Subject: New record turntable

Hello,

We are a small hi-fi maker. Our customers own an amplifier and a record collection, and want a fine manual turntable that is low and handsome on a shelf. We would like you to design one, complete with its arm. We expect to sell about 400 a year. It is a premium product: sound and finish come before cost.

It plays 33 1/3 and 45 rpm within 0.2%, and reaches speed within 5 s. Records are up to 302 mm across and 2 mm thick, with a 7.24 mm hole (IEC 60098) and grooves from 146 to 58 mm radius. The cartridge may stand at most 2.5 degrees off the groove anywhere.

Our stock cartridge weighs 8 g and takes two M2.5 screws 12.7 mm apart. Its stylus is 19 mm below the mounting face and 7.5 mm ahead of the screws. It tracks at 2 g, and its compliance is 12 µm/mN. Arm and cartridge should resonate between 8 and 12 Hz. The owner needs a fine trim of 0.5 g each way, adjustable anti-skating, and 4 mm of arm height each way for other cartridges.

A lift must raise the stylus at least 5 mm clear of any record, hold it there, and lower it in one to three seconds. The parked arm must lock. Neither motor hum nor footsteps should be heard through the stylus.

The shelf space is 520 mm wide, 430 mm deep and 160 mm high at any setting. The shelf may be 3 mm out of level across the product. One person carries it, so keep it under 8.5 kg. Rooms are at 10 to 35 °C.

Our 24 V, 0.5 A adaptor has a 5.5 x 2.1 mm plug. The output goes to two phono sockets and an earth post. Leave places for the hinges of a later dust cover.

With the platter off, it may be turned over without anything coming loose. Our workshop must be able to remove the arm without soldering.

Regards

# The design

## What the stylus asks for

The stylus follows the groove with 2 g, about 20 mN, so friction and vibration matter more than strength. Two loads size parts: the run-up of the platter, and the tension in the arm's suspension.

The arm is 240 mm from pivot to stylus, with the pivot 222.5 mm from the spindle and the cartridge offset by 22.9°. The error is largest at 146 mm radius: asin((240² + 146² − 222.5²) / (2 × 240 × 146)) − 22.9° = 1.9°.

## Choices that set the layout

| Choice | Taken | Alternative | Why it loses |
|---|---|---|---|
| Drive | Belt, 12.08:1, from a 24-pole synchronous motor | Same motor on the spindle | It would be fed at 6.7 and 9 Hz; 9 Hz lies in the arm's resonance band |
| Isolation | Platter and arm share a floating sub-plinth | One rigid plinth on soft feet | The feet do nothing between motor and stylus, which share the board |
| Platter | 6 mm aluminium with a 3 mm disc bonded below | 12 mm aluminium with the same disc | Adds 1.15 kg, which takes 7.3 kg to the 8.5 kg limit |
| Arm pivot | Taut threads | Small ball bearings | They need play or preload; the whole anti-skating torque is only about 0.5 Nmm, so their friction would disturb it |
| Plinth | Three bonded 6 mm sheets | One 18 mm board | The pockets for button and sub-plinth would need milling; in sheets they are through cuts |

## Turning the platter quietly

The belt runs at 302 mm diameter on the platter and 25 mm on the pulley, so the motor turns at 403 and 544 rpm, fed at 80.5 and 108.7 Hz. Frequency alone sets the speed. The pulley's groove sets the belt's height, so the platter rim stays plain.

Platter and record have about 0.0176 kg·m². Reaching 45 rpm in 3 s takes 0.0176 × 1.57 / 0.151 = 0.18 N at the belt. The belt wraps only 83° of the pulley. With 0.5 N in each run and an estimated friction of 0.8, it passes about 0.5 N.

The spindle's 7.97 mm journal runs in an 8 mm brass bore and stands on a greased ball. Over 30 mm of journal, 0.03 mm of play moves the platter's rim by about 0.15 mm. The 7.15 mm tip fits the record.

Loose in its bore, the spindle would fall out when the deck is turned over. A steel fork, screwed to the housing's flange, therefore reaches round a 6 mm neck under the seat. Its slot is 6.5 mm wide, so after 0.5 mm of lift it catches the journal by 0.7 mm on each side. It clears the neck by only 0.25 mm and can shift 0.2 mm on its screws, so it is centred before they are tightened.

The bore is blind, but oil filled in freely would run out upside down. It gets 8 mm³ from a dosing syringe, less than the π × 8 × 0.015 × 30 = 11 mm³ of gap round the journal. The dose is spread along the journal, because in the bore it would lie round the ball, below the journal's end. Even where that gap is 0.03 mm, surface tension holds the oil with about 2 × 0.03 N/m / 0.03 mm = 2 kPa, and 30 mm of oil weighs only 0.3 kPa.

## Keeping hum out of the groove

The sub-plinth and all that it carries weigh about 2.45 kg and rest on six silicone isolators, or 4 N each on average, with a 2.5 mm gap all round. The motor stands on soft bobbins in the steel tray, on the other side of the isolators. Three keepers hang under the sub-plinth. Their flanges clear the plinth by 1.2 mm in use and catch it when the deck is turned over.

The isolators don't stop footsteps. To isolate at the arm's 8.8 Hz, the sub-plinth must float at 6.2 Hz or less, and so sink 9810 / (2π × 6.2)² = 6.5 mm; they are only 6 mm high.

## An arm hung on threads

A carrier is pinched on an upright 0.8 mm nylon thread and swings by twisting it. The beam hangs from the carrier on two short aramid threads, 33 mm apart, and tilts by bending them. Springs hold the upright thread at 20 N and the others at 5 N each, and follow as they creep. The 20 N bends the bridge over its 61 mm span: 20 × 61 / 4 = 305 Nmm, on about 116 mm³ beside the bore and slot, gives 2.6 MPa. That leaves out the notches of bore and slot, and the load never lets up, so the peak must be worked out against acrylic's long-term limit before release.

The knob on top twists the upright thread by up to 75° each way against skating. At an estimated 0.3 Nmm per radian, 40° of swing and 62 of knob give 0.53 Nmm, or 2.2 mN at the stylus.

The beam is two 3 mm acrylic plates with the signal circuit between them. The fine weight, about 10 g, slides 19 mm back and 55 mm forward of its 2 g setting: 10 × 19 / 240 = 0.8 g less, and 10 × 55 / 240 = 2.3 g more.

## Raising and parking it

A cam lifts the piston and platform 1.6 mm. The pad's inner edge meets the raised beam's sides about 30 mm forward of the tilt axis, so each millimetre is 240 / 30 = 8 mm at the stylus. A 2 mm record is reached after 6.8 / 8 = 0.9 mm, and the rest of the stroke frees the beam. A second flat, past the cam's nose, holds the piston up. Grease round the piston slows the descent. At the rest, a turning plate hooks round a pin in the beam.

## Pieces and how they are made

At 400 a year, sheet and bar work suits nearly every piece.

| Pieces | Material | Process | What it asks |
|---|---|---|---|
| Plinth layers, sub-plinth, cover | Acrylic | Laser; layers annealed before bonding; sub-plinth's isolator seats drilled | Through cuts elsewhere |
| Bridge, plates, platform, beam | Acrylic | Laser; fitting holes drilled or reamed | Washers under the frame's screws |
| Tray, motor mount | Steel DC01, 1.5 mm | Laser, brake, coating | Holes clear of bends |
| Shield | Stainless 304, 0.8 mm | Laser, brake | Same |
| Spindle fork | Stainless 304, 0.5 mm | Laser | Flat outline |
| Platter | Aluminium 6061 | Milled | Bore and rim in one set-up |
| Spindle | Stainless 303, hard steel tip | Turned, ground | Wheel run-out under the seat |
| Bearing housing, piston, plunger | Brass C360 | Turned | Housing bore and ball seat in one chucking |
| Legs, feet, posts, pulley, knob, carrier, lift body | Aluminium 6061 | Turned, mostly anodised | Drill room under threads |
| Weights, cam, sleeve nuts | Stainless 303 | Turned; cam's flats milled | Chamfers |
| Isolators | Silicone | Pressed | Room to bulge |
| Mat; top sheet | Cork; PET | Die-cut; laser | Flat outlines |
| Drive board, arm circuit | FR4 | Etched | Flat boards |

Acrylic grows more than steel: 546 mm × 58 × 10⁻⁶ × 15 K = 0.47 mm between opposite corner screws. The tray's 5.5 mm holes round M4 take it.

## What we buy

Motor, belt, cartridge, ball, sockets, threads, fasteners and O-rings are bought. The screws of motor and pulley come with a dry nylon patch, because liquid thread lock can craze the acrylic beside them.

## Order of assembly

1. Clamp bearing and arm base to the sub-plinth, with the two threads in the bearing's flange over their holes, and add the isolators.
2. Bond the plinth layers round the button, with the sleeve nuts. Seat the sub-plinth and fit the keepers.
3. Build the beam round its threads, then the arm frame, lift and rest.
4. Fit sockets, motor, board and shield to the tray. Screw on the plinth; add legs and feet.
5. Add cover and pulley, then the arm, plugged in through the hand hole in the tray's floor.
6. Grease the ball, spread the dose of oil along the journal and fit the spindle. Centre its fork, screw it down and check that the spindle turns without rubbing. Add platter, belt and mat.

## Check against the brief

| Target | Verdict |
|---|---|
| Speeds within 0.2% | To be tested; the frequency is trimmed to the belt |
| At speed in 5 s | To be tested; needs 0.18 N of about 0.5 N |
| Record fit and groove area | Met: 7.15 mm tip; 58 mm radius needs 51° of the 54° swing |
| Error under 2.5° | Met: 1.9° at worst |
| Cartridge mount | Met: slots 12.7 mm apart |
| 2 g, trim ±0.5 g | Met: −0.8 to +2.3 g |
| Anti-skating | To be tested |
| Arm height ±4 mm | Met: −5 to +10 mm |
| Resonance 8 to 12 Hz | To be tested; an estimated 27.5 g effective mass gives 8.8 Hz |
| Lift over 5 mm | Met: 6.8 mm over a 2 mm record |
| Descent in 1 to 3 s | To be tested |
| Parked arm locks | Met: the hook reaches 24° past the beam's 2 mm pin |
| Hum and footsteps | Hum to be tested; footsteps not met by the isolators: softer springs, with room to sink, must be designed |
| Shelf space | Met: 469 x 384 mm of 520 x 430, and 141 mm of 160 high with arm and feet fully raised |
| Under 8.5 kg | Met by estimate: 7.3 kg |
| Shelf 3 mm out | Met: each foot has 5 mm |
| 10 to 35 °C | Met for plinth on tray; thread tension to be tested |
| Adaptor and outputs | Met: about 5 W of 12 W |
| Hinges | Met: two slots in the rear edge |
| Turned over | Met for the parts: keepers hold the sub-plinth, and the fork holds the spindle; the oil's hold in its gap to be tested |
| Arm off without soldering | Met: plug and screwed earth tag |
| Cost | Not costed |

These weak spots stay open:

- The loose platter stands on a 20 mm seat, so about 15 N × 10 / 140 = 1 N on its rim tips it onto its cork disc. The seat must be widened, which also takes a larger bore in the discs under the platter, and clearance over the fork's screws with holes to reach them.
- Three feet never rock, but about 30 N on a rear corner tips the deck (72 N × 90 / 210). A leg under each rear corner would cure it; the buyer must be asked, as four feet can rock.
- The short belt wrap leaves limited grip. If it slips in the run-up, a shorter belt must raise the tension.
- A cartridge of 20 µm/mN would resonate at 6.8 Hz, so the arm suits stiff ones. If the buyer wants softer ones too, the beam must be lighter.
- Tracking force changes a little with height; how much per millimetre is still to be worked out.
- Tilt threads and arm circuit are renewed only with the beam. Whether a whole spare beam suits the workshop is a question for the buyer.

design.py (build123d, millimetres) builds the pieces and their assembly, and ends with product, the parts list, where each made piece names the folder of its shop programs. Part 1 of 2:

FILE: design.py
"""Belt-drive record turntable: layered acrylic plinth, isolated sub-plinth, flat arm on thread pivots."""
from math import acos, asin, atan2, cos, degrees, dist, radians, sin, tan

from build123d import *


CUT = Mode.SUBTRACT
PITCH = {2: 0.4, 3: 0.5, 4: 0.7, 8: 1.25}  # ISO metric coarse
M3_HOLE = 3.4  # clearance, ISO 273
SET_THREAD, SET_RELIEF = 7, 3.2  # holes for set screws
PIN_D, PIN_HOLE = 2, 2.1  # bonded dowel pins

# Plinth: three annealed sheets, bonded face to face
WIDTH, DEPTH, CORNER_R, LAYER = 469, 384, 18, 6
PLINTH_Z = 42
DECK = PLINTH_Z + 3 * LAYER
NOTCH_L, NOTCH_APEX, NOTCH_DEEP, NOTCH_R = 134, 116, 31, 8
NOTCHES = {"front": (0, -DEPTH / 2, 0), "right": (WIDTH / 2, -144, 90), "rear": (187, DEPTH / 2, 180), "left": (-WIDTH / 2, -10, 270)}
HINGE_X, HINGE_W, HINGE_DEEP = 191.5, 6, 10
BOLT_X, BOLT_Y, SIDE_BOLT_Y = 213, 170.5, 10
LEGS = [(-BOLT_X, -BOLT_Y), (BOLT_X, -BOLT_Y), (0, BOLT_Y)]
TRAY_BOLTS = [(x, y) for x in (-BOLT_X, BOLT_X) for y in (SIDE_BOLT_Y, BOLT_Y)] + [(0, -BOLT_Y)]
SLEEVE_D, SLEEVE_L, SLEEVE_HOLE = 6, 16, 6.25  # they line the sheets up and are bonded in; tightened to 0.5 Nm
SLEEVE_TAP, LEG_STUD_TAP, LEG_FOOT_TAP = 11, 11, 15.5
LEG_D, LEG_L, LEG_Z = 12, 28.5, 12  # each stands under a tab of the tray
STUD_L, STUD_IN = 20, 9  # bonded in its leg
FOOT_D, FOOT_H, FOOT_COLLAR, PAD_T = 20, 7.5, 9.5, 1.5
FOOT_THREAD, FOOT_L = FOOT_COLLAR + 2.5, 23  # a foot screws 1 in and 4 out
LAMPS, LAMP_HOLE = [(-188, -40), (120, -120)], 5.2
BUTTON, BUTTON_D, BUTTON_TOP = (-197, 73.5), 6, 66.5
BUTTON_BODY, BUTTON_FLANGE, BUTTON_PLAY, BUTTON_FLOAT = 9.5, 13, 1.3, 2  # it stands on the switch, its flange free in the middle layer

# Sub-plinth
SUB_CORNERS = [(186, -11), (186, 137), (-165, 58.5), (-165, -75), (-20, -134)]
SUB_R, SUB_GAP = 12, 2.5
ISOLATORS = [(-145, 40), (-145, -60), (-20, -112), (165, 5), (165, 118), (20, 78)]
ISOLATOR_D, SPIGOT_D, SPIGOT_HOLE, SPIGOT_L = 10, 5.4, 5, 2.5
KEEPERS, KEEPER_HOLE = [(-156, -40), (10, -103)], 12  # a third is the nut of one of the arm base's screws
KEEPER_D, KEEPER_FLANGE, KEEPER_TAP, KEEPER_FLOAT = 8, (18, 2), 8, 1.2  # they touch the plinth only if the sub-plinth lifts

# Tray and electrics, fed by a current-limited 24 V wall adaptor
STEEL, BEND_R = 1.5, 1.5
TRAY_X, TRAY_Y, TRAY_Z, TRAY_RIM = 205, 161, 18, PLINTH_Z - 0.5
FLOOR = TRAY_Z + STEEL
FLANGE_W, FLANGE_FROM, FLANGE_TO, TAB_W, RELIEF = 18, 0, 180, 30, 2
FLANGE_ROOT, FRONT_FLANGE_FROM, TRAY_HOLE, STANDOFF_D = PLINTH_Z - 4, 150, 5.5, 4.2
SOCKET_Z, JACK_X, PHONO_X, EARTH_X = 30.5, -90, (110, 130), 150
SOCKET_HOLES = [*[(x, 8.2) for x in (JACK_X, *PHONO_X)], (EARTH_X, 4.2)]
BOARD_AT, BOARD_SIZE, BOARD_T, BOARD_Z = (-162.5, 52), (80, 60), 1.6, TRAY_Z + 6
BOARD_HOLES = [(x, y) for x in (-25, 35) for y in (-25, 25)]
HEADERS = {"power": (31, 12), "lamps": (30, -12), "motor": (-32, -5)}
HEADER_PITCH = {"power": 2.5, "lamps": 2, "motor": 2}  # JST XH for the supply, whose plug goes into neither of the PH headers
SWITCH_H = 5
BUTTON_Z = BOARD_Z + BOARD_T + SWITCH_H
SHIELD_T, SHIELD_W, SHIELD_L, SHIELD_SKIRT, SHIELD_SCREW_Y, SHIELD_Z = 0.8, 40, 80, 8, 35, TRAY_Z + 18

# Platter and bearing
SPINDLE = (-54.5, -11.5)
PLATTER_D, PLATTER_T, PLATTER_Z, PLATTER_BORE, PLATTER_CHAMFER = 300, 6, 66, 7.2, 0.4
PLATTER_RELIEF = 7.6, 4.1  # a short land centres it, so that under a hand it tips on to its cork and doesn't bind
MAT_D, MAT_T, MAT_BORE, SHEET_T = 295, 3, 7.4, 1
MAT_SLOTS, MAT_SLOT_W, MAT_RAYS = [(17, 57), (74, 131)], 3.5, 12
DISC_D, DISC_BORE, DISC_T, CORK_T = 200, 32, 3, 1
TIP_D, TIP_L = 7.15, 20  # for a record's 7.24 centre hole, IEC 60098
JOURNAL_D, JOURNAL_L, SEAT_D, SEAT_T = 7.97, 32, 20, 3
ROLLER, ROLLER_HOLE, ROLLER_DEEP = 5, 5.1, 4.5  # the spindle's hard tip, which runs on the ball
HOUSING_D, HOUSING_L, HOUSING_FLANGE, HOUSING_BORE, HOUSING_DEEP = 30, 40.5, 2, 8, 33
HOUSING_THREAD, HOUSING_PITCH, HOUSING_THREAD_L, HOUSING_RELIEF = 14, 1.5, 15, 3
BALL_D, BALL_SEAT, BALL_DEEP = 7, 6.97, 38.5
FORK_T, FORK_SLOT, FORK_NECK, FORK_SCREWS = 0.5, 6.5, (6, 1.5), [(0, -13), (0, 13)]  # it keeps the spindle in when the deck is turned over

# Drive: 24 poles at 80.5 and 108.7 Hz, and 302 : 25 on the belt's centre line, give 33 1/3 and 45 rpm
# The sine's 16.5 V rms are 85 % and 63 % of the motor's volts per hertz; its frequency rises over 3 s
# The screws of motor and pulley lie beside acrylic, so they are bought with a dry nylon patch (DIN 267-28), and take no liquid
MOTOR, MOTOR_FACE = (-162, 139), 57
MOTOR_D, MOTOR_L, EAR_X, EAR_T, SHAFT_D, SHAFT_L = 36, 20, 24, 1, 3, 18
BOBBIN_D, BOBBIN_H = 8, 8
MOUNT_W, MOUNT_NOSE, MOUNT_WEB, MOUNT_TOE, MOUNT_SCREWS = 50, 30, 37, 54, [(47, -14), (47, 14)]
MOUNT_H, MOUNT_BORE = MOTOR_FACE - EAR_T - BOBBIN_H - FLOOR, MOTOR_D + 2
BELT_ANGLE = degrees(atan2(SPINDLE[1] - MOTOR[1], SPINDLE[0] - MOTOR[0]))
COVER_D, COVER_BORE, COVER_T = 67, 35, 1.5
PULLEY_D, PULLEY_ROOT, PULLEY_Z, PULLEY_H, PULLEY_SCREW_Z, PULLEY_DISH = 26, 23, 61, 11, 2.5, (18, 1)
BELT_D, BELT_Z = 2, PLATTER_Z + PLATTER_T / 2

# Pivot frame; plan sizes are taken from the pivot, 222.5 from the spindle
PIVOT = (145.5, 86)
BASE_D, BASE_T, BASE_H, BASE_SCREW_R, BASE_SCREW_Z, BASE_TURN, COLLAR_D = 46, 5, 10, 18.5, 7.5, 245, 22
BASE_HOLES = (60, 180, 300)
BASE_BORE, PILLAR_D, PILLAR_Z, PILLAR_STUD, PILLAR_RELIEF = 14, 13.95, 50, 10.5, 2
FRAME_Z, FRAME_T, FRAME_TURN = 76, 6, -4.5
POST_X, POST_D, POST_L, POST_TAP, WASHER_T = 30.5, 8, 31, 8, 0.5  # screws on acrylic have washers, and are tightened to 0.2 Nm
BRIDGE_Z = FRAME_Z + FRAME_T + POST_L
KNOB_D, KNOB_H, KNOB_STEM_D, KNOB_STEM_L, KNOB_BORE, KNOB_GROOVE_Z, KNOB_DISH = 24, 6.5, 7.9, 6.5, 8, 2, (20, 0.5)
KNOB_TURN, KNOB_DOTS, DOT_R, DOT_D, INDEX = 75, 6, 8, 1.2, (-17, 0, 4)  # it turns so far each way
STOP_R, STOP_L, STOP_DEEP, STOP_SLOT, KNOB_POCKET = 9.3, 8, 3.5, 4.3, (3, 5)  # its stop pin, and room for the thread's ferrule
KNOB_Z = BRIDGE_Z + FRAME_T + 1.3  # the swing thread pulls it down on an O-ring
# The swing thread hangs from the knob, and a spring in the pillar keeps it taut with 20 N
THREAD_D, THREAD_HOLE, THREAD_WAY, GUIDE_L, CORD_FERRULE_L = 0.8, 1, 2.5, 4, 3
PILLAR_BORE, PILLAR_DEEP, PLUNGER_D, PLUNGER_L, PLUNGER_Z = 8, 22, 7.9, 8, 48
SWING_SPRING, SWING_SPRING_FREE = (7.5, 0.9, PILLAR_Z + PILLAR_DEEP - PLUNGER_Z - PLUNGER_L), 26  # outside, wire, fitted length
CARRIER_D, CARRIER_T, CARRIER_Z, CARRIER_GAP, BOSS_D, BOSS_H = 40, 3, 88, 12.5, 9, 5
CARRIER_SCREW_Z, PINCH = CARRIER_T + BOSS_H / 2, 0.6  # two opposed set screws pinch the thread; run across together, they set azimuth by 2 degrees
CARRIER_BORE, HUB_D = 7, 6.95  # the lower disc slides on the hub
TILT_SPRING, TILT_SPRING_FREE = (9, 0.8, CARRIER_GAP), 22  # it presses that disc down, and keeps each tilt thread taut with 5 N
THREAD_X, THREAD_MOUTH, ANCHOR_TURN = 16.5, 2, -30
FERRULE_D, FERRULE_L, FERRULE_ROOM = 2.5, 1.5, 3  # they grip only the beam's middle layer, so that it tilts freely

# Signal ribbon: from the beam through the sub-plinth and a slack bow to a plug on the tray's floor
RIBBON_W, RIBBON_T, RIBBON_PITCH, RIBBON_LAND, RIBBON_TURN = 6, 0.15, 1, (4.5, -23.5), 50
WIRE_HOLE, WIRE_HOLE_D, RIBBON_BOW = (0.5, -28.5), 9, 16  # the bow gives 18 of slack for the arm's swing and height
PLUG, SOCKET, PLUG_GRIP, PLUG_Z, HAND_HOLE = (7.5, 3, 6), (10, 5, 6), 0.05, FLOOR + 2, (8, -2, 36)

# Beam; x to the right, the stylus toward -y
ARM_L, OFFSET, ARM_Z, PARKED, RAISED, SWING = 240, 22.9, 97.3, 1, 1.5, 54
BEAM_T, FLEX_T = 3, 0.4
BEAM_TOP = BEAM_T + FLEX_T / 2
ARM = Rot(0, 0, PARKED) * Pos(0, 0, ARM_Z) * Rot(-RAISED, 0, 0)
NECK, NOSE, BOSS_R, HUB_HOLE, UNDER_END, FLEX_END, UNDER_TAIL = 12, 9.5, 22, 13, -197, -202, 26
TAIL_SLOT, FINE_SLOT, FINE_X, SLOT_W = (43, 69), (-121, -47), -3, 3.2
WEIGHT_Y, FINE_Y = 55.5, -66  # set for a tracking force of 2 g
RIVETS, RIVET_HOLE = [(0, -29), (7.5, -126), (0, -192)], 2.6
HEAD_HOLES = [(0, -205.5, 6), (0, -217, 5), (11, -216.5, 5), (7.5, -224.5, 5), (3, -233, 5)]
TICKS = [(0, y, 4 if y % 10 == 6 else 2) for y in range(-114, -43, 2)] + [(-8, y, 4 if y % 10 == 4 else 2) for y in range(44, 71, 2)]
PAD_X, PAD_Y = (-4.5, -1.5, 1.5, 4.5), -199.5
CARTRIDGE_H, STYLUS_AHEAD, CARTRIDGE_SCREWS = 19, 7.5, 12.7  # half-inch cartridge mount, M2.5
CARTRIDGE_PINS = [(x, z) for x in (-2.5, 2.5) for z in (-5, -9.5)]
HEAD = Pos(0, -ARM_L) * Rot(0, 0, -OFFSET) * Pos(0, STYLUS_AHEAD)
WEIGHT_D, WEIGHT_H, WEIGHT_TAP, AZIMUTH_Z = 30, 19.5, 7, 6
AZIMUTH_D, AZIMUTH_L, AZIMUTH_GAP = 9, 6, 1.6
AZIMUTH_STUD, AZIMUTH_RELIEF, AZIMUTH_TAP, AZIMUTH_SEAT = 12, 1.2, 13, (6, 3.5)
AZIMUTH_KNURL = 0.5, 0.2  # pitch and depth of a straight knurl for the fingers, DIN 82 RAA
AZIMUTH_SPRING, AZIMUTH_SPRING_FREE = (5.5, 0.4, 5.25), 9.5
FINE_D, FINE_H, FINE_TAP = 12, 11, 7

# Lift and rest
LIFT, REST, LEVER_X = (26, -21.5), (21, -42.5), 40.5
LIFT_D, LIFT_Z, LIFT_L, LIFT_BORE, LIFT_DEEP, LIFT_THREAD, LIFT_PITCH = 14, 65, 20, 8.5, 17, 12, 0.75
LIFT_THREAD_Z = FRAME_Z - LIFT_Z + 1.5
CAP_D, CAP_H, CAP_TAP, CAP_DEEP, CAP_BORE = 15, 6.5, 4, 5.2, 5
CAM_Z, CAM_D, CAM_BORE, CAM_FROM, CAM_TO, CAM_FLAT_W = 71, 7.97, 8, -8, 19, 9.5
STROKE, DETENT = 1.6, 0.1  # the raised piston stands on a second flat, 10 degrees past the cam's nose
PISTON_D, PISTON_H, PISTON_L, ROD_D = 8.47, 6, 25.5, 4.97
LEVER_D, LEVER_L, LEVER_THROW, LEVER_HOLE, LEVER_SLOT = 3, 45, 65, 3.1, 4.3
PISTON_Z = CAM_Z + CAM_D / 2 - DETENT
LIFT_SPRING, LIFT_SPRING_FREE = (8.2, 0.6, FRAME_Z + FRAME_T + CAP_DEEP - PISTON_Z - PISTON_H), 11
PLATFORM_Z, PLATFORM_R, PLATFORM_W, PLATFORM_FROM, GRIP_T = 91.4, 35, 6, -130, 0.5
COLLAR, COLLAR_SPIGOT = (11, 5), 8  # its set screw sets the platform's height on the piston's rod, 1.3 each way
PLATE_T, REST_L = 3, 21.5
REST_SPIGOT = 5, PLATE_T + 1.2  # the thumb screw seats on it, and squeezes an O-ring on to the rest plate
LATCH_PIN, LATCH_PIN_L, LATCH_SLOT, LATCH_HOOK, LATCH_THROW = (11, -49), 12, 2.6, 24, 70  # the rest plate hooks round a pin in the beam


def rod(d, low, high, mode=Mode.ADD):
    """A round length on the z axis."""
    return extrude(Pos(0, 0, low) * Face(Wire.make_circle(d / 2)), high - low, mode=mode)


def rim(part, d, z):
    """The round edge of that diameter at that height."""
    return [e for e in part.edges().filter_by(GeomType.CIRCLE) if abs(e.radius - d / 2) < 0.01 and (e.arc_center - Vector(0, 0, z)).length < 0.01]


def drilled(mouth, d, depth):
    """A hole from the plane mouth inward, with a 118 degree point."""
    with BuildPart(mode=Mode.PRIVATE) as hole:
        with BuildSketch(Plane.XZ):
            Polygon((0, 1), (0, -depth - 0.3 * d), (d / 2, -depth), (d / 2, 1), align=None)
        revolve()
    add(mouth.location * hole.part, mode=CUT)


def tapped(mouth, d, depth, beyond=3):
    """A blind thread, drilled so many pitches deeper."""
    drilled(mouth, d - PITCH[d], depth + beyond * PITCH[d])
    extrude(mouth.location * Face(Wire.make_circle(d / 2)), -depth, mode=CUT)


def cross_hole(z, radius, start=SET_THREAD):
    """An M3 set screw's hole from +x, threaded from the radius start to the axis."""
    start = min(start, radius)
    if radius > start:
        drilled(Plane((radius, 0, z), z_dir=(1, 0, 0)), SET_RELIEF, radius - start)
    tapped(Plane((start, 0, z), z_dir=(1, 0, 0)), 3, start, beyond=2)


def top(z, x=0, y=0):
    return Plane((x, y, z))


def bottom(z):
    return Plane((0, 0, z), z_dir=(0, 0, -1))


def holes(places, d):
    with Locations(*places):
        Circle(d / 2, mode=CUT)


def rounded(*corners):
    """A polygon from (x, y, corner radius)."""
    with BuildSketch(mode=Mode.PRIVATE) as shape:
        Polygon(*[c[:2] for c in corners], align=None)
        for x, y, r in corners:
            if r:
                fillet(shape.vertices().sort_by_distance((x, y))[0], r)
    return shape.sketch


def folded(plane, points, thickness):
    """A bent sheet's section from its centre line."""
    with BuildSketch(mode=Mode.PRIVATE) as section:
        with BuildLine():
            FilletPolyline(*points, radius=BEND_R + thickness / 2)
        trace(line_width=thickness)
    return plane.location * section.sketch


def polar(r, angle, at=(0, 0)):
    return at[0] + r * cos(radians(angle)), at[1] + r * sin(radians(angle))


def pin_slot(r, start, turn, width):
    """An arc slot about the origin whose ends stop a pin after that turn."""
    play = degrees((width - PIN_D) / 2 / r)
    SlotArc(CenterArc((0, 0), r, start + play, turn - 2 * play, mode=Mode.PRIVATE), width, mode=CUT)


def engrave(marks, z):
    """Lines (x, y, length) in the face at that height."""
    with BuildSketch(mode=Mode.PRIVATE) as lines:
        for x, y, length in marks:
            with Locations((x, y)):
                Rectangle(length, 0.2, align=(Align.MIN, Align.CENTER))
    extrude(Pos(0, 0, z) * lines.sketch, -0.3, mode=CUT)


def make_ring(outside, bore, thickness):
    with BuildPart() as ring:
        with BuildSketch():
            Circle(outside / 2)
            Circle(bore / 2, mode=CUT)
        extrude(amount=thickness)
    return ring.part


def make_spring(outside, wire, length):
    return make_ring(outside, outside - 2 * wire, length)


MOUNT = Pos(*MOTOR) * Rot(0, 0, BELT_ANGLE)
MOUNT_BOLTS = [tuple((MOUNT * Pos(*at)).position)[:2] for at in MOUNT_SCREWS]
BASE_SCREWS = [polar(BASE_SCREW_R, BASE_TURN + turn, PIVOT) for turn in BASE_HOLES]
WIRE_WAY = (PIVOT[0] + WIRE_HOLE[0], PIVOT[1] + WIRE_HOLE[1])
FLOOR_HOLES = [(SPINDLE, 18), ((PIVOT[0] + HAND_HOLE[0], PIVOT[1] + HAND_HOLE[1]), HAND_HOLE[2])]  # clear of the bearing; for the arm's plug and earth tag
POSTS = [polar(x, FRAME_TURN) for x in (-POST_X, POST_X)]
THREADS = [(-THREAD_X, 0), (THREAD_X, 0)]
ANCHORS = [polar(x, ANCHOR_TURN) for x in (-THREAD_X, THREAD_X)]
BOARD_STANDOFFS = [(BOARD_AT[0] + x, BOARD_AT[1] + y) for x, y in BOARD_HOLES]
SHIELD_STANDOFFS = [(BOARD_AT[0], BOARD_AT[1] + y) for y in (-SHIELD_SCREW_Y, SHIELD_SCREW_Y)]


# Plinth

def plinth_outline(**proud):
    """The outline and the holes that all layers share; proud says how far this layer stands out into a notch."""
    with BuildSketch() as outline:
        RectangleRounded(WIDTH, DEPTH, CORNER_R)
        for side, (x, y, turn) in NOTCHES.items():
            notch = rounded((0, 0, 0), (NOTCH_L, 0, 0), (NOTCH_APEX, NOTCH_DEEP, NOTCH_R))
            add(Pos(x, y) * Rot(0, 0, turn) * Pos(0, -proud.get(side, 0)) * notch, mode=CUT)
        with Locations((-HINGE_X, DEPTH / 2), (HINGE_X, DEPTH / 2)):  # for a dust cover's hinges
            SlotOverall(2 * HINGE_DEEP, HINGE_W, rotation=90, mode=CUT)
        holes(LEGS + TRAY_BOLTS, SLEEVE_HOLE)
    return outline.sketch


def sub_outline(grow=0):
    with BuildSketch() as outline:
        add(rounded(*[(x, y, SUB_R) for x, y in SUB_CORNERS]))
        if grow:
            offset(amount=grow)
    return outline.sketch


def mount_outline(end, grow=0):
    w, nose = MOUNT_W / 2 + grow, -MOUNT_NOSE - grow
    return rounded((nose, -w, 18 + grow), (end, -w, 3), (end, w, 3), (nose, w, 18 + grow))


def make_top_layer():
    with BuildPart() as layer:
        with BuildSketch():
            add(plinth_outline())
            add(sub_outline(SUB_GAP), mode=CUT)
            holes([MOTOR], 60)
            holes([BUTTON], BUTTON_D + 0.4)
        extrude(amount=LAYER)
    return layer.part


def make_middle_layer():
    with BuildPart() as layer:
        with BuildSketch():
            add(plinth_outline(front=NOTCH_DEEP, left=4))
            add(sub_outline(SUB_GAP), mode=CUT)
            add(MOUNT * mount_outline(MOUNT_WEB + 3, 2), mode=CUT)
            holes(LAMPS, LAMP_HOLE + 1)
            holes([BUTTON], BUTTON_FLANGE + BUTTON_PLAY)
        extrude(amount=LAYER)
    return layer.part


def make_bottom_layer():
    with BuildPart() as layer:
        with BuildSketch():
            add(plinth_outline())
            add(MOUNT * mount_outline(MOUNT_WEB + 3, 2), mode=CUT)
            holes([SPINDLE], 34)
            with Locations((PIVOT[0], PIVOT[1] - 10)):  # for the pillar, its base's screws and the ribbon
                SlotOverall(68, 58, rotation=90, mode=CUT)
            holes(ISOLATORS, SPIGOT_HOLE)
            holes(KEEPERS, KEEPER_HOLE)
            holes(LAMPS, LAMP_HOLE)
            holes([BUTTON], BUTTON_BODY + BUTTON_PLAY)
        extrude(amount=LAYER)
    return layer.part

def make_sub_plinth():
    with BuildPart() as plate:
        with BuildSketch():
            add(sub_outline())
            holes([SPINDLE], HOUSING_THREAD + 0.2)
            holes([(SPINDLE[0] + x, SPINDLE[1] + y) for x, y in FORK_SCREWS], M3_HOLE)  # room for the screws' ends
            holes([PIVOT], BASE_BORE + 1)
            holes(BASE_SCREWS + KEEPERS, M3_HOLE)
            holes([WIRE_WAY], WIRE_HOLE_D)
        extrude(amount=LAYER)
        for x, y in ISOLATORS:
            drilled(Plane((x, y, 0), z_dir=(0, 0, -1)), SPIGOT_HOLE, SPIGOT_L)
    return plate.part


def make_isolator():
    with BuildPart() as isolator:
        rod(ISOLATOR_D, 0, LAYER)
        rod(SPIGOT_D, -SPIGOT_L, LAYER + SPIGOT_L)
        chamfer(rim(isolator, SPIGOT_D, -SPIGOT_L) + rim(isolator, SPIGOT_D, LAYER + SPIGOT_L), 0.5)
    return isolator.part


def make_keeper():
    (flange_d, flange_t), neck = KEEPER_FLANGE, 2 * LAYER + KEEPER_FLOAT
    with BuildPart() as keeper:
        rod(KEEPER_D, -neck, 0)
        rod(flange_d, -neck - flange_t, -neck)
        chamfer(rim(keeper, KEEPER_D, 0) + rim(keeper, flange_d, -neck - flange_t), 0.3)
        tapped(top(0), 3, KEEPER_TAP)
    return keeper.part

def make_sleeve_nut():
    with BuildPart() as nut:
        with BuildSketch(Plane.XZ):
            with BuildLine():
                Polyline((1, 1.3), (0, 1.3), (0, 0), (4.75, 0), (4.75, 0.4))
                TangentArc((1, 1.3), (4.75, 0.4), tangent=(1, 0))
            make_face()
        revolve()
        rod(SLEEVE_D, -SLEEVE_L, 0)
        chamfer(rim(nut, SLEEVE_D, -SLEEVE_L), 0.3)
        tapped(bottom(-SLEEVE_L), 4, SLEEVE_TAP)
    return nut.part


def make_leg():
    with BuildPart() as leg:
        rod(LEG_D, 0, LEG_L)
        chamfer(leg.edges().filter_by(GeomType.CIRCLE), 0.3)
        tapped(bottom(0), 8, LEG_FOOT_TAP)
        tapped(top(LEG_L), 4, LEG_STUD_TAP)
    return leg.part


def make_foot():
    with BuildPart() as foot:
        rod(FOOT_D, 0, FOOT_H)
        rod(14, FOOT_H, FOOT_COLLAR)
        rod(6.2, FOOT_COLLAR, FOOT_THREAD)
        rod(8, FOOT_THREAD, FOOT_L)
        fillet(rim(foot, FOOT_D, FOOT_H), 1)
        chamfer(rim(foot, FOOT_D, 0) + rim(foot, 14, FOOT_COLLAR), 0.5)
        chamfer(rim(foot, 8, FOOT_L), 0.9)
        add(Pos(0, 0, 3) * make_ring(FOOT_D, FOOT_D - 1, 1), mode=CUT)
    return foot.part


def make_button():
    nose, shoulder = BUTTON_Z - PLINTH_Z, 2 * LAYER - BUTTON_FLOAT
    with BuildPart() as button:
        rod(BUTTON_D, shoulder, BUTTON_TOP - PLINTH_Z)
        fillet(button.edges().sort_by(Axis.Z)[-1], 1)
        rod(BUTTON_FLANGE, LAYER + BUTTON_FLOAT, shoulder)
        rod(BUTTON_BODY, nose + 1, shoulder)  # it gathers the speed lamps' light
        rod(4, nose, nose + 1)
    return button.part


# Tray

def end_flanges(end):
    """The flanges of the front (-1) and rear (1) walls, each from x to x."""
    return [(-1, -end, -FRONT_FLANGE_FROM), (-1, -TAB_W / 2, TAB_W / 2), (-1, FRONT_FLANGE_FROM, end), (1, -TAB_W / 2, TAB_W / 2)]


def make_tray():
    mid, bend = STEEL / 2, STEEL + BEND_R
    rim_z, lap_z, root_z = TRAY_RIM - TRAY_Z, PLINTH_Z - TRAY_Z - mid, FLANGE_ROOT - TRAY_Z
    side_l, end_l = TRAY_Y - bend - 1, TRAY_X - bend - 1
    with BuildPart() as tray:
        for plane, half, length in (Plane.XZ, TRAY_X - mid, side_l), (Plane.YZ, TRAY_Y - mid, end_l):
            extrude(folded(plane, [(-half, rim_z), (-half, mid), (half, mid), (half, rim_z)], STEEL), length, both=True)
        for x in -1, 1:  # side flanges, with ears that reach the rear corners
            with Locations((x * TRAY_X, FLANGE_FROM - RELIEF, root_z)):
                Box(2 * STEEL, side_l + RELIEF, 5, align=(Align.CENTER, Align.MIN, Align.MIN), mode=CUT)
            section = [(x * (TRAY_X - mid), root_z), (x * (TRAY_X - mid), lap_z), (x * (TRAY_X + FLANGE_W), lap_z)]
            extrude(folded(Plane.XZ.offset(-FLANGE_FROM), section, STEEL), side_l - FLANGE_FROM, dir=(0, 1, 0))
            with Locations((x * (TRAY_X + (FLANGE_W + bend) / 2), side_l, lap_z)):
                Box(FLANGE_W - bend, FLANGE_TO - side_l, STEEL, align=(Align.CENTER, Align.MIN, Align.CENTER))
            with Locations((x * (end_l + TRAY_X + FLANGE_W) / 2, -TRAY_Y - FLANGE_W, lap_z)):  # ears over the front legs
                Box(TRAY_X + FLANGE_W - end_l, FLANGE_W - bend, STEEL, align=(Align.CENTER, Align.MIN, Align.CENTER))
        for y, left, right in end_flanges(end_l):
            with Locations(((left + right) / 2, y * TRAY_Y, root_z)):
                Box(right - left + 2 * RELIEF, 2 * STEEL, 5, align=(Align.CENTER, Align.CENTER, Align.MIN), mode=CUT)
            section = [(y * (TRAY_Y - mid), root_z), (y * (TRAY_Y - mid), lap_z), (y * (TRAY_Y + FLANGE_W), lap_z)]
            extrude(folded(Plane.YZ.offset(left), section, STEEL), right - left, dir=(1, 0, 0))
        with Locations(*TRAY_BOLTS, *LEGS):  # room for the acrylic to grow
            Hole(TRAY_HOLE / 2)
        with Locations(*BOARD_STANDOFFS, *SHIELD_STANDOFFS):
            Hole(STANDOFF_D / 2)
        with Locations(*MOUNT_BOLTS):
            Hole(M3_HOLE / 2)
        for at, d in FLOOR_HOLES:
            with Locations(at):
                Hole(d / 2)
        with BuildSketch(Plane.XZ.offset(-TRAY_Y)):
            for x, d in SOCKET_HOLES:
                with Locations((x, SOCKET_Z - TRAY_Z)):
                    Circle(d / 2)
        extrude(amount=STEEL, mode=CUT)
    return tray.part


def make_motor_mount():
    mid = STEEL / 2
    with BuildPart() as mount:
        section = [(-MOUNT_NOSE, MOUNT_H - mid), (MOUNT_WEB - mid, MOUNT_H - mid), (MOUNT_WEB - mid, mid), (MOUNT_TOE, mid)]
        extrude(folded(Plane.XZ, section, STEEL), MOUNT_W / 2, both=True)
        with BuildSketch():
            add(mount_outline(MOUNT_TOE))
            Circle(MOUNT_BORE / 2, mode=CUT)
            holes([(-EAR_X, 0), (EAR_X, 0), *MOUNT_SCREWS], M3_HOLE)
        extrude(amount=MOUNT_H, mode=Mode.INTERSECT)
    return mount.part


def make_shield():
    half, mid = (SHIELD_W - SHIELD_T) / 2, SHIELD_T / 2
    with BuildPart() as shield:
        section = [(-half, SHIELD_T - SHIELD_SKIRT), (-half, mid), (half, mid), (half, SHIELD_T - SHIELD_SKIRT)]
        extrude(folded(Plane.XZ, section, SHIELD_T), SHIELD_L / 2, both=True)
        with Locations((0, -SHIELD_SCREW_Y), (0, SHIELD_SCREW_Y)):
            Hole(M3_HOLE / 2)
    return shield.part


def make_drive_board():
    with BuildPart() as board:
        with BuildSketch():
            RectangleRounded(*BOARD_SIZE, 2)
            holes(BOARD_HOLES, 3.2)
        extrude(amount=BOARD_T)
    return board.part


# Platter and drive

def make_bearing_housing():
    with BuildPart() as housing:
        rod(HOUSING_D, -HOUSING_FLANGE, 0)
        rod(11.8, -HOUSING_FLANGE - HOUSING_RELIEF, -HOUSING_FLANGE)
        rod(11, -HOUSING_L, -HOUSING_FLANGE)
        rod(HOUSING_THREAD, -HOUSING_FLANGE - HOUSING_THREAD_L, -HOUSING_FLANGE - HOUSING_RELIEF)
        chamfer(rim(housing, HOUSING_THREAD, -HOUSING_FLANGE - HOUSING_THREAD_L), 1)
        chamfer(rim(housing, HOUSING_D, 0) + rim(housing, 11, -HOUSING_L), 0.5)
        rod(HOUSING_BORE, -HOUSING_DEEP, 0, CUT)
        rod(BALL_SEAT, -BALL_DEEP, 0, CUT)
        chamfer(rim(housing, HOUSING_BORE, 0), 0.4)
        with Locations(*FORK_SCREWS):  # M2
            Hole(1)
    return housing.part


def make_spindle():
    with BuildPart() as spindle:
        rod(JOURNAL_D, -SEAT_T - JOURNAL_L, -SEAT_T)
        rod(SEAT_D, -SEAT_T, 0)
        rod(TIP_D, 0, TIP_L)
        fillet(rim(spindle, TIP_D, TIP_L), 2.5)
        chamfer(rim(spindle, JOURNAL_D, -SEAT_T - JOURNAL_L), 0.5)
        rod(ROLLER_HOLE, -SEAT_T - JOURNAL_L, ROLLER_DEEP - SEAT_T - JOURNAL_L, CUT)
        add(Pos(0, 0, -SEAT_T - FORK_NECK[1]) * make_ring(JOURNAL_D, *FORK_NECK), mode=CUT)  # for the fork, and run-out for the grinding wheel
    return spindle.part


def make_spindle_fork():
    with BuildPart() as fork:  # slides in under the spindle's seat
        with BuildSketch():
            Circle(HOUSING_D / 2)
            with Locations((-HOUSING_D / 2, 0)):
                SlotCenterToCenter(HOUSING_D, FORK_SLOT, mode=CUT)
            holes(FORK_SCREWS, 2.4)
        extrude(amount=FORK_T)
    return fork.part


def make_platter():
    with BuildPart() as platter:
        add(make_ring(PLATTER_D, PLATTER_BORE, PLATTER_T))
        rod(PLATTER_RELIEF[0], PLATTER_T - PLATTER_RELIEF[1], PLATTER_T, CUT)
        chamfer(rim(platter, PLATTER_D, PLATTER_T) + rim(platter, PLATTER_D, 0) + rim(platter, PLATTER_BORE, 0), PLATTER_CHAMFER)
    return platter.part


def make_top_sheet():
    return make_ring(MAT_D, 7.5, SHEET_T)


def make_resonance_disc():
    return make_ring(DISC_D, DISC_BORE, DISC_T)


def make_cork_disc():
    return make_ring(DISC_D, DISC_BORE, CORK_T)


def make_mat():
    with BuildPart() as mat:
        with BuildSketch():
            Circle(MAT_D / 2)
            Circle(MAT_BORE / 2, mode=CUT)
            for inner, outer in MAT_SLOTS:
                with PolarLocations((inner + outer) / 2, MAT_RAYS):
                    SlotOverall(outer - inner, MAT_SLOT_W, mode=CUT)
        extrude(amount=MAT_T)
    return mat.part


def make_motor_cover():
    return make_ring(COVER_D, COVER_BORE, COVER_T)


def make_pulley():
    groove_z = BELT_Z - PULLEY_Z
    with BuildPart() as pulley:
        rod(PULLEY_ROOT, 0, 5)
        rod(PULLEY_D, 5, PULLEY_H)
        chamfer(rim(pulley, PULLEY_D, PULLEY_H) + rim(pulley, PULLEY_D, 5) + rim(pulley, PULLEY_ROOT, 0), 0.5)
        with BuildSketch(Plane.XZ):
            with Locations((PULLEY_ROOT / 2 + 2, groove_z)):
                SlotOverall(4, BELT_D)
        revolve(mode=CUT)
        rod(PULLEY_DISH[0], PULLEY_H - PULLEY_DISH[1], PULLEY_H, CUT)
        rod(SHAFT_D, 0, PULLEY_H, CUT)
        cross_hole(PULLEY_SCREW_Z, PULLEY_ROOT / 2)
    return pulley.part


def make_belt():
    small, large, span = (PULLEY_ROOT + BELT_D) / 2, (PLATTER_D + BELT_D) / 2, dist(MOTOR, SPINDLE)
    wrap = degrees(acos((small - large) / span))
    with BuildPart() as belt:
        with BuildLine() as path:
            near = CenterArc((0, 0), small, wrap, 360 - 2 * wrap)
            far = CenterArc((span, 0), large, -wrap, 2 * wrap)
            Line(near @ 1, far @ 0)
            Line(far @ 1, near @ 0)
        with BuildSketch(path.wire() ^ 0):
            Circle(BELT_D / 2)
        sweep(path=path.wire())
    return belt.part


# Pivot frame

def make_arm_base():
    with BuildPart() as base:
        rod(BASE_D, 0, BASE_T)
        rod(COLLAR_D, BASE_T, BASE_H)
        rod(BASE_BORE, 0, BASE_H, CUT)
        chamfer(rim(base, BASE_D, BASE_T) + rim(base, COLLAR_D, BASE_H) + rim(base, BASE_BORE, BASE_H), 0.4)
        with Locations(*[polar(BASE_SCREW_R, turn) for turn in BASE_HOLES]):
            Hole(M3_HOLE / 2)
        cross_hole(BASE_SCREW_Z, COLLAR_D / 2, start=COLLAR_D / 2)
    return base.part


def make_pillar():
    with BuildPart() as pillar:
        rod(PILLAR_D, PILLAR_Z - FRAME_Z, 0)
        rod(6.6, 0, PILLAR_RELIEF)
        rod(8, PILLAR_RELIEF, PILLAR_STUD)  # M8 x 1
        chamfer(rim(pillar, PILLAR_D, PILLAR_Z - FRAME_Z) + rim(pillar, 8, PILLAR_STUD), 0.7)
        rod(THREAD_HOLE, 0, PILLAR_STUD, CUT)
        rod(PILLAR_BORE, PILLAR_Z - FRAME_Z, PILLAR_Z + PILLAR_DEEP - FRAME_Z, CUT)
        drilled(bottom(PILLAR_Z - FRAME_Z), THREAD_WAY, FRAME_Z - PILLAR_Z + PILLAR_STUD - GUIDE_L)
    return pillar.part


def make_plunger():
    with BuildPart() as plunger:  # pushed in flush while the ferrule is crimped under it
        add(make_ring(PLUNGER_D, THREAD_HOLE, PLUNGER_L))
        chamfer(rim(plunger, PLUNGER_D, 0) + rim(plunger, PLUNGER_D, PLUNGER_L), 0.3)
    return plunger.part


def make_lower_plate():
    reach = (FRAME_Z + FRAME_T - CAM_Z) * tan(radians(LEVER_THROW)) + LEVER_D / 2 / cos(radians(LEVER_THROW))
    with BuildPart() as plate:
        with BuildSketch():
            add(rounded((-41.5, 3.3, 5), (13, -26, 5), (13, -54, 4), (48, -54, 4), (48, -14, 8), (35, 3, 6), (1.5, 20, 16)))
            holes([(0, 0)], 8.2)
            holes([*POSTS, REST], M3_HOLE)
            holes([LIFT], LIFT_THREAD + 0.2)
            with Locations((LEVER_X, LIFT[1] + (LEVER_D / 2 - reach) / 2)):  # its ends stop the lever
                SlotOverall(reach + LEVER_D / 2, LEVER_SLOT, rotation=90, mode=CUT)
        extrude(amount=FRAME_T)
    return plate.part


def make_bridge():
    with BuildPart() as bridge:
        with BuildSketch():
            add(rounded((-44, 0, 5), (0, -17, 16), (44, 0, 5), (0, 17, 16)))
            holes([(0, 0)], KNOB_BORE)
            holes([(-POST_X, 0), (POST_X, 0)], M3_HOLE)
            pin_slot(STOP_R, 90 - KNOB_TURN, 2 * KNOB_TURN, STOP_SLOT)
        extrude(amount=FRAME_T)
        engrave([INDEX], FRAME_T)
    return bridge.part


def make_post():
    with BuildPart() as post:
        rod(POST_D, 0, POST_L)
        chamfer(post.edges().filter_by(GeomType.CIRCLE), 0.3)
        tapped(bottom(0), 3, POST_TAP)
        tapped(top(POST_L), 3, POST_TAP)
    return post.part


def make_anti_skate_knob():
    with BuildPart() as knob:
        rod(KNOB_STEM_D, -KNOB_STEM_L, 0)
        rod(KNOB_D, 0, KNOB_H)
        fillet(rim(knob, KNOB_D, KNOB_H), 1)
        chamfer(rim(knob, KNOB_D, 0), 1)
        chamfer(rim(knob, KNOB_STEM_D, -KNOB_STEM_L), 0.4)
        add(Pos(0, 0, KNOB_GROOVE_Z) * make_ring(KNOB_D, KNOB_D - 1.5, 1), mode=CUT)
        for d, deep in KNOB_DISH, KNOB_POCKET:
            rod(d, KNOB_H - deep, KNOB_H, CUT)
        Hole(THREAD_HOLE / 2)
        drilled(Plane((0, STOP_R, 0), z_dir=(0, 0, -1)), PIN_HOLE, STOP_DEEP)
    return knob.part


def make_knob_dial():
    with BuildPart() as dial:
        with BuildSketch():
            Circle(KNOB_DISH[0] / 2 - 0.15)
            with PolarLocations(DOT_R, KNOB_DOTS, 180 - KNOB_TURN, 2 * KNOB_TURN, endpoint=True):
                Circle(DOT_D / 2, mode=CUT)
        extrude(amount=KNOB_DISH[1])
    return dial.part


def make_carrier():
    foot, head = -CARRIER_GAP - CARRIER_T, CARRIER_T + BOSS_H
    with BuildPart() as carrier:
        rod(HUB_D, foot, 0)
        rod(CARRIER_D, 0, CARRIER_T)
        rod(BOSS_D, CARRIER_T, head)
        chamfer(rim(carrier, HUB_D, foot) + rim(carrier, CARRIER_D, CARRIER_T), 0.3)
        Hole(THREAD_HOLE / 2)
        drilled(top(head), THREAD_WAY, head - foot - GUIDE_L)
        with Locations(*[(*at, CARRIER_T) for at in THREADS]):
            CounterSinkHole(THREAD_HOLE / 2, THREAD_MOUTH / 2, counter_sink_angle=90)
        with Locations(*ANCHORS):
            Hole(1)
        with Locations(Plane.YZ.location * Pos(0, CARRIER_SCREW_Z)):
            Hole(1.5)
    return carrier.part


def make_carrier_disc():
    with BuildPart() as disc:
        add(make_ring(CARRIER_D, CARRIER_BORE, CARRIER_T))
        with Locations(*THREADS):
            Hole(THREAD_HOLE / 2)
    return disc.part

# Beam

def beam_outline(end=None, thread_hole=FERRULE_ROOM):
    """The beam's plan, whole or cut off at end."""
    tail = [(NECK, 72, 2), (-NECK, 81, 2)]
    head = [(-NOSE, -238, 1.5), (25.5, -251.5, 1.5), (27.5, -247.5, 1.5), (13, -241, 5), (19.5, -226, 10), (19.5, -214, 6), (NOSE, -205, 8)]
    if end:
        tail = [(NECK, UNDER_TAIL, 1), (-NECK, UNDER_TAIL, 1)]
        head = [(-NECK + (NECK - NOSE) * (end + 30) / -208, end, 1), (NOSE, end, 1)]
    with BuildSketch() as outline:
        add(rounded(*tail, (-NECK, -30, 0), *head, (NOSE, -180, 0), (24, -47, 2), (NECK, -47, 3)))
        Circle(BOSS_R)
        fillet([v for v in outline.vertices() if abs(abs(v.X) - NECK) < 0.01 and -BOSS_R < v.Y < 0], 12)
        fillet([v for v in outline.vertices() if abs(abs(v.X) - NECK) < 0.01 and 0 < v.Y < BOSS_R], 8)
        Circle(HUB_HOLE / 2, mode=CUT)
        for x, (a, b) in (0, TAIL_SLOT), (FINE_X, FINE_SLOT):
            with Locations((x, (a + b) / 2)):
                SlotCenterToCenter(b - a, SLOT_W, rotation=90, mode=CUT)
        add(rounded((7, -53, 1.5), (7, -120, 1), (10, -120, 1), (17, -56, 1.5)), mode=CUT)
        holes(THREADS, thread_hole)
        holes(RIVETS, RIVET_HOLE)
        holes([LATCH_PIN], PIN_HOLE)
    return outline.sketch


def make_upper_beam():
    with BuildPart() as beam:
        with BuildSketch():
            add(beam_outline())
            with Locations(polar(POST_X, FRAME_TURN - PARKED + SWING + 2 * degrees(asin(POST_D / 2 / POST_X)))):
                Circle(POST_D / 2)  # meets the right post at the end of the swing
            for x, y, d in HEAD_HOLES:
                holes([(x, y)], d)
            with Locations(HEAD), GridLocations(CARTRIDGE_SCREWS, 0, 2, 1):
                SlotCenterToCenter(5, 2.8, rotation=90, mode=CUT)
        extrude(amount=BEAM_T)
        engrave(TICKS, BEAM_T)  # the scales of both weights
    return beam.part


def make_lower_beam():
    with BuildPart() as beam:
        with BuildSketch():
            add(beam_outline(UNDER_END))
            with Locations(RIBBON_LAND):  # the ribbon leaves here
                SlotOverall(RIBBON_W + 4, 5, mode=CUT)
        extrude(amount=BEAM_T)
    return beam.part


def make_arm_circuit():
    with BuildPart() as circuit:
        with BuildSketch():
            add(beam_outline(FLEX_END, THREAD_HOLE))
        extrude(amount=FLEX_T)
    return circuit.part

def make_counterweight():
    with BuildPart() as weight:
        rod(WEIGHT_D, 0, WEIGHT_H)
        chamfer(weight.edges().filter_by(GeomType.CIRCLE), 0.5)
        tapped(top(WEIGHT_H), 3, WEIGHT_TAP)
        for x in -1, 1:
            side = Plane((x * WEIGHT_D / 2, 0, AZIMUTH_Z), z_dir=(x, 0, 0))
            drilled(side, *AZIMUTH_SEAT)
            tapped(side, 4, AZIMUTH_TAP, beyond=1.6)
    return weight.part


def make_azimuth_weight():
    with BuildPart() as weight:
        rod(4, -AZIMUTH_STUD, -AZIMUTH_RELIEF)
        rod(3.1, -AZIMUTH_RELIEF, 0)
        rod(AZIMUTH_D, 0, AZIMUTH_L)
        rod(4, AZIMUTH_L, AZIMUTH_L + 2)
        chamfer(rim(weight, AZIMUTH_D, AZIMUTH_L) + rim(weight, 4, -AZIMUTH_STUD), 0.4)
    return weight.part


def make_fine_weight():
    with BuildPart() as weight:
        rod(FINE_D, 0, FINE_H)
        chamfer(weight.edges().filter_by(GeomType.CIRCLE), 0.4)
        tapped(top(FINE_H), 3, FINE_TAP)
    return weight.part


# Lift and rest

def make_lift_body():
    shoulder = FRAME_Z - LIFT_Z
    with BuildPart() as body:
        rod(LIFT_D, 0, shoulder)
        rod(LIFT_THREAD - 1.1, shoulder, LIFT_THREAD_Z)
        rod(LIFT_THREAD, LIFT_THREAD_Z, LIFT_L)
        chamfer(rim(body, LIFT_D, 0) + rim(body, LIFT_THREAD, LIFT_L), 0.5)
        rod(LIFT_BORE, LIFT_L - LIFT_DEEP, LIFT_L, CUT)
        with Locations(Plane.YZ.location * Pos(0, CAM_Z - LIFT_Z)):
            Hole(CAM_BORE / 2)
    return body.part


def make_lift_cap():
    with BuildPart() as cap:
        add(make_ring(CAP_D, CAP_BORE, CAP_H))
        chamfer(rim(cap, CAP_D, CAP_H), 0.5)
        rod(LIFT_THREAD, 0, CAP_TAP, CUT)
        rod(LIFT_THREAD - LIFT_PITCH, 0, CAP_DEEP, CUT)
    return cap.part


def make_piston():
    with BuildPart() as piston:
        rod(PISTON_D, 0, PISTON_H)
        rod(ROD_D, PISTON_H, PISTON_L)
        chamfer(rim(piston, PISTON_D, 0) + rim(piston, ROD_D, PISTON_L), 0.3)
        add(Pos(0, 0, 2.5) * make_ring(PISTON_D, PISTON_D - 1, 1), mode=CUT)  # stores 500,000 cSt grease, for a descent of 2 s
    return piston.part


def make_cam():
    with BuildPart() as cam:
        rod(CAM_D, CAM_FROM, CAM_TO)
        chamfer(cam.edges().filter_by(GeomType.CIRCLE), 0.4)
        with Locations(Pos(0, CAM_D / 2 - DETENT - STROKE), Rot(0, 0, LEVER_THROW) * Pos(0, CAM_D / 2 - DETENT)):
            Box(CAM_D, CAM_D, CAM_FLAT_W, align=(Align.CENTER, Align.MIN, Align.CENTER), mode=CUT)
        with Locations(Plane((0, 0, LEVER_X - LIFT[0]), z_dir=(*polar(1, 90 + LEVER_THROW), 0))):
            Hole(LEVER_HOLE / 2)
    return cam.part


def make_lever():
    with BuildPart() as lever:
        rod(LEVER_D, 0, LEVER_L)
        chamfer(lever.edges().filter_by(GeomType.CIRCLE), 0.3)
    return lever.part


def make_platform():
    with BuildPart() as platform:  # under the beam
        with BuildSketch():
            SlotArc(CenterArc((0, 0), PLATFORM_R, PLATFORM_FROM, 88, mode=Mode.PRIVATE), PLATFORM_W)
            add(rounded((12, -34, 0), (13, -51, 5), (29, -50, 5), (36, -13, 7), (18, -15, 7), (19, -28, 0)))
            holes([LIFT], COLLAR_SPIGOT + 0.2)
            holes([REST], POST_D + 0.8)  # the post keeps it from turning
        extrude(amount=PLATE_T)
    return platform.part


def make_platform_collar():
    d, high = COLLAR
    with BuildPart() as collar:
        rod(COLLAR_SPIGOT, -PLATE_T, 0)
        rod(d, 0, high)
        chamfer(rim(collar, d, high) + rim(collar, COLLAR_SPIGOT, -PLATE_T), 0.3)
        Hole(CAP_BORE / 2)
        cross_hole(high / 2, d / 2)
    return collar.part


def make_platform_pad():
    with BuildPart() as pad:  # its friction holds the raised arm against the anti-skate
        with BuildSketch():
            SlotArc(CenterArc((0, 0), PLATFORM_R, PLATFORM_FROM, 64, mode=Mode.PRIVATE), PLATFORM_W)
        extrude(amount=GRIP_T)
    return pad.part


def make_rest_post():
    d, high = REST_SPIGOT
    with BuildPart() as post:
        rod(POST_D, 0, REST_L)
        rod(d, REST_L, REST_L + high)
        chamfer(rim(post, POST_D, 0) + rim(post, POST_D, REST_L), 0.3)
        tapped(bottom(0), 3, POST_TAP)
        tapped(top(REST_L + high), 3, POST_TAP)
    return post.part


def make_rest_plate():
    pin = (ARM * Pos(*LATCH_PIN, BEAM_TOP + PLATE_T)).position - Vector(*REST)
    r, at = dist((pin.X, pin.Y), (0, 0)), degrees(atan2(pin.Y, pin.X))
    gate = at + LATCH_HOOK, at + LATCH_THROW + 3
    with BuildPart() as plate:  # the arm pulls the hook shut; turned clockwise, it lets the pin out through the gate
        with BuildSketch():
            add(rounded((-13, 6, 4), (-16, -8, 6), (-8, -14.5, 0), (13, -11.5, 5), (14.5, 5, 5), (0, 8, 10)))
            holes([(0, 0)], REST_SPIGOT[0] + 0.2)
            pin_slot(r, at, LATCH_THROW, LATCH_SLOT)
            Polygon(polar(r, gate[0]), polar(2 * r, gate[0]), polar(2 * r, gate[1]), polar(r, gate[1]), polar(r, sum(gate) / 2), align=None, mode=CUT)
        extrude(amount=PLATE_T)
    return plate.part


# Bought parts

def make_screw(d, length, head=None):
    """ISO 7380 "button", ISO 4762 "cap" or, with no head, ISO 4026."""
    across, high, key = {"button": {3: (5.7, 1.65, 2), 4: (7.6, 2.2, 2.5)},
                         "cap": {2: (3.8, 2, 1.5), 2.5: (4.5, 2.5, 2), 3: (5.5, 3, 2.5)},
                         None: {3: (0, 0, 1.5)}}[head][d]
    with BuildPart() as screw:
        rod(d, -length, 0)
        chamfer(rim(screw, d, -length), 0.12 * d)
        if head:
            rod(across, 0, high)
            fillet(rim(screw, across, high), 0.8 * high if head == "button" else 0.2)
        with BuildSketch(Plane.XY.offset(high)):
            RegularPolygon(key / 2, 6, major_radius=False)
        extrude(amount=-0.35 * d, mode=CUT)
    return screw.part


def make_nut(d, flats, high):
    with BuildPart() as nut:
        with BuildSketch():
            RegularPolygon(flats / 2, 6, major_radius=False)
            Circle(d / 2, mode=CUT)
        extrude(amount=high)
    return nut.part


def make_stack(*steps, bore=None):
    """A round bought part from (diameter, from, to); bore likewise."""
    with BuildPart() as part:
        for step in steps:
            rod(*step)
        if bore:
            rod(*bore, CUT)
    return part.part


def make_thumb_screw(neck, length):
    with BuildPart() as screw:
        add(make_stack((3, -length, 0), (8, 0, neck), (13, neck, neck + 5)))
        fillet(rim(screw, 13, neck + 5) + rim(screw, 13, neck), 1)
        with PolarLocations(6.7, 24):
            Cylinder(0.5, 2 * (neck + 5), mode=CUT)
    return screw.part


def make_lamp():
    with BuildPart() as lamp:
        add(make_stack((5.8, 0, 1), (5, 1, 8.6)))
        fillet(rim(lamp, 5, 8.6), 2.4)
        with GridLocations(2.5, 0, 2, 1):
            Box(0.5, 0.5, 4, align=(Align.CENTER, Align.CENTER, Align.MAX))
    return lamp.part


def make_motor():
    with BuildPart() as motor:
        with BuildSketch():
            SlotCenterToCenter(2 * EAR_X, 8)
            holes([(-EAR_X, 0), (EAR_X, 0)], M3_HOLE)
        extrude(amount=-EAR_T)
        add(make_stack((MOTOR_D, -MOTOR_L, 0), (10, 0, 1.5), (8, -MOTOR_L - 4, -MOTOR_L)))
        rod(SHAFT_D + 0.04, -MOTOR_L, 1.5, CUT)
    return motor.part


def make_switch():
    with BuildPart() as switch:
        Box(6, 6, 3.5, align=(Align.CENTER, Align.CENTER, Align.MIN))
        rod(3.6, 2.25, 3.5, CUT)
    return switch.part


def make_tilt_thread():
    """It ends in a ferrule under the lower disc, and is wound under an anchor screw on the carrier."""
    span, tail = 2 * CARRIER_T + CARRIER_GAP, Vector(*ANCHORS[1]) - Vector(*THREADS[1])
    with BuildPart() as thread:
        rod(THREAD_D, -FERRULE_L, span + THREAD_D)
        with BuildSketch(Plane((0, 0, span + THREAD_D / 2), z_dir=tail)):
            Circle(0.45 * THREAD_D)
        extrude(amount=tail.length - 1.4)
        add(Pos(tail) * Pos(0, 0, span) * make_ring(2 + 2 * THREAD_D, 2, THREAD_D))
    return thread.part


def make_ribbon():
    land, mouth = ARM * Pos(*RIBBON_LAND, -FLEX_T / 2), PLUG_Z + PLUG[2]
    below = lambda z, out=0: Pos(*WIRE_HOLE, z) * Rot(0, 0, RIBBON_TURN) * Pos(0, -out)
    runs = [land * Pos(0, -1.5), Pos(3, -27, 78) * Rot(0, 0, RIBBON_TURN / 2), below(DECK)], [below(DECK), below(DECK - LAYER - 2)], \
        [below(DECK - LAYER - 2), below(PLINTH_Z - 4, RIBBON_BOW), below(mouth + 0.5)], [below(mouth + 0.5), below(mouth - 3)]
    with BuildPart() as ribbon:
        for run in runs:
            loft([at * Face.make_rect(RIBBON_W, RIBBON_T) for at in run])
        with Locations(land):
            Box(RIBBON_W, 3, RIBBON_T, align=(Align.CENTER, Align.CENTER, Align.MAX))
    return ribbon.part


def make_connector(size, pocket):
    with BuildPart() as connector:
        Box(*size, align=(Align.CENTER, Align.CENTER, Align.MIN))
        with Locations((0, 0, size[2])):
            Box(*pocket, align=(Align.CENTER, Align.CENTER, Align.MAX), mode=CUT)
    return connector.part


def make_rivet():
    with BuildPart() as rivet:
        add(make_stack((5, 0, 0.8), (2.4, -2 * BEAM_TOP, 0), (3.6, -2 * BEAM_TOP - 1.6, -2 * BEAM_TOP), bore=(1.5, -3, 0.8)))
        fillet(rim(rivet, 5, 0.8), 0.7)
    return rivet.part


def make_earth_tag():
    with BuildPart() as tag:
        with BuildSketch():
            Circle(3.5)
            Rectangle(10, 3, align=(Align.MAX, Align.CENTER))
            Circle(1.6, mode=CUT)
        extrude(amount=0.5)
    return tag.part


def make_cartridge():
    with BuildPart() as cartridge:
        with BuildSketch():
            add(rounded((-6, -8.5, 0.5), (6, -8.5, 0.5), (9.5, -2.5, 1), (9.5, 11, 1), (-9.5, 11, 1), (-9.5, -2.5, 1)))
        extrude(amount=-CARTRIDGE_H + 2)
        with BuildSketch(Plane.YZ):
            Polygon((-9, -14.5), (-5, -17), (3, -17), (11, -13), (11, -18), (-9, -18), align=None)
            Polygon((-9, 0), (-9, -5.5), (-7, -4), (-7, 0), align=None)  # the brow over its face
        extrude(amount=10, both=True, mode=CUT)
        for x in -1, 1:  # the generator's clamp screws
            drilled(Plane((x * 9.5, -1, -13), z_dir=(x, 0, 0)), 1.6, 0.6)
        with Locations((0, -8.5, -17)):
            Box(4, 8, 8, mode=CUT)
        for x in -CARTRIDGE_SCREWS / 2, CARTRIDGE_SCREWS / 2:
            add(Pos(x, 0) * make_stack((2.5, -6, 0)), mode=CUT)
        for x, z in CARTRIDGE_PINS:
            add(Pos(x, 11, z) * Rot(-90, 0, 0) * make_stack((1.2, 0, 5)))
        with BuildSketch(Plane.YZ):  # cantilever and stylus
            Polygon((-2, -15.5), (-8, -17.8), (-STYLUS_AHEAD, -CARTRIDGE_H), (-7.2, -18.1), (-2, -16.2), align=None)
        extrude(amount=0.3, both=True)
    return cartridge.part


if __name__ == "__main__":
    OVER, RADIAL, REARWARD = Rot(180, 0, 0), Rot(0, 90, 0), Rot(-90, 0, 0)
    centre, pivot = Pos(*SPINDLE), Pos(*PIVOT)
    swung = pivot * Rot(0, 0, PARKED)
    arm = pivot * ARM
    head = arm * HEAD

    lift, rest = pivot * Pos(*LIFT), pivot * Pos(*REST)
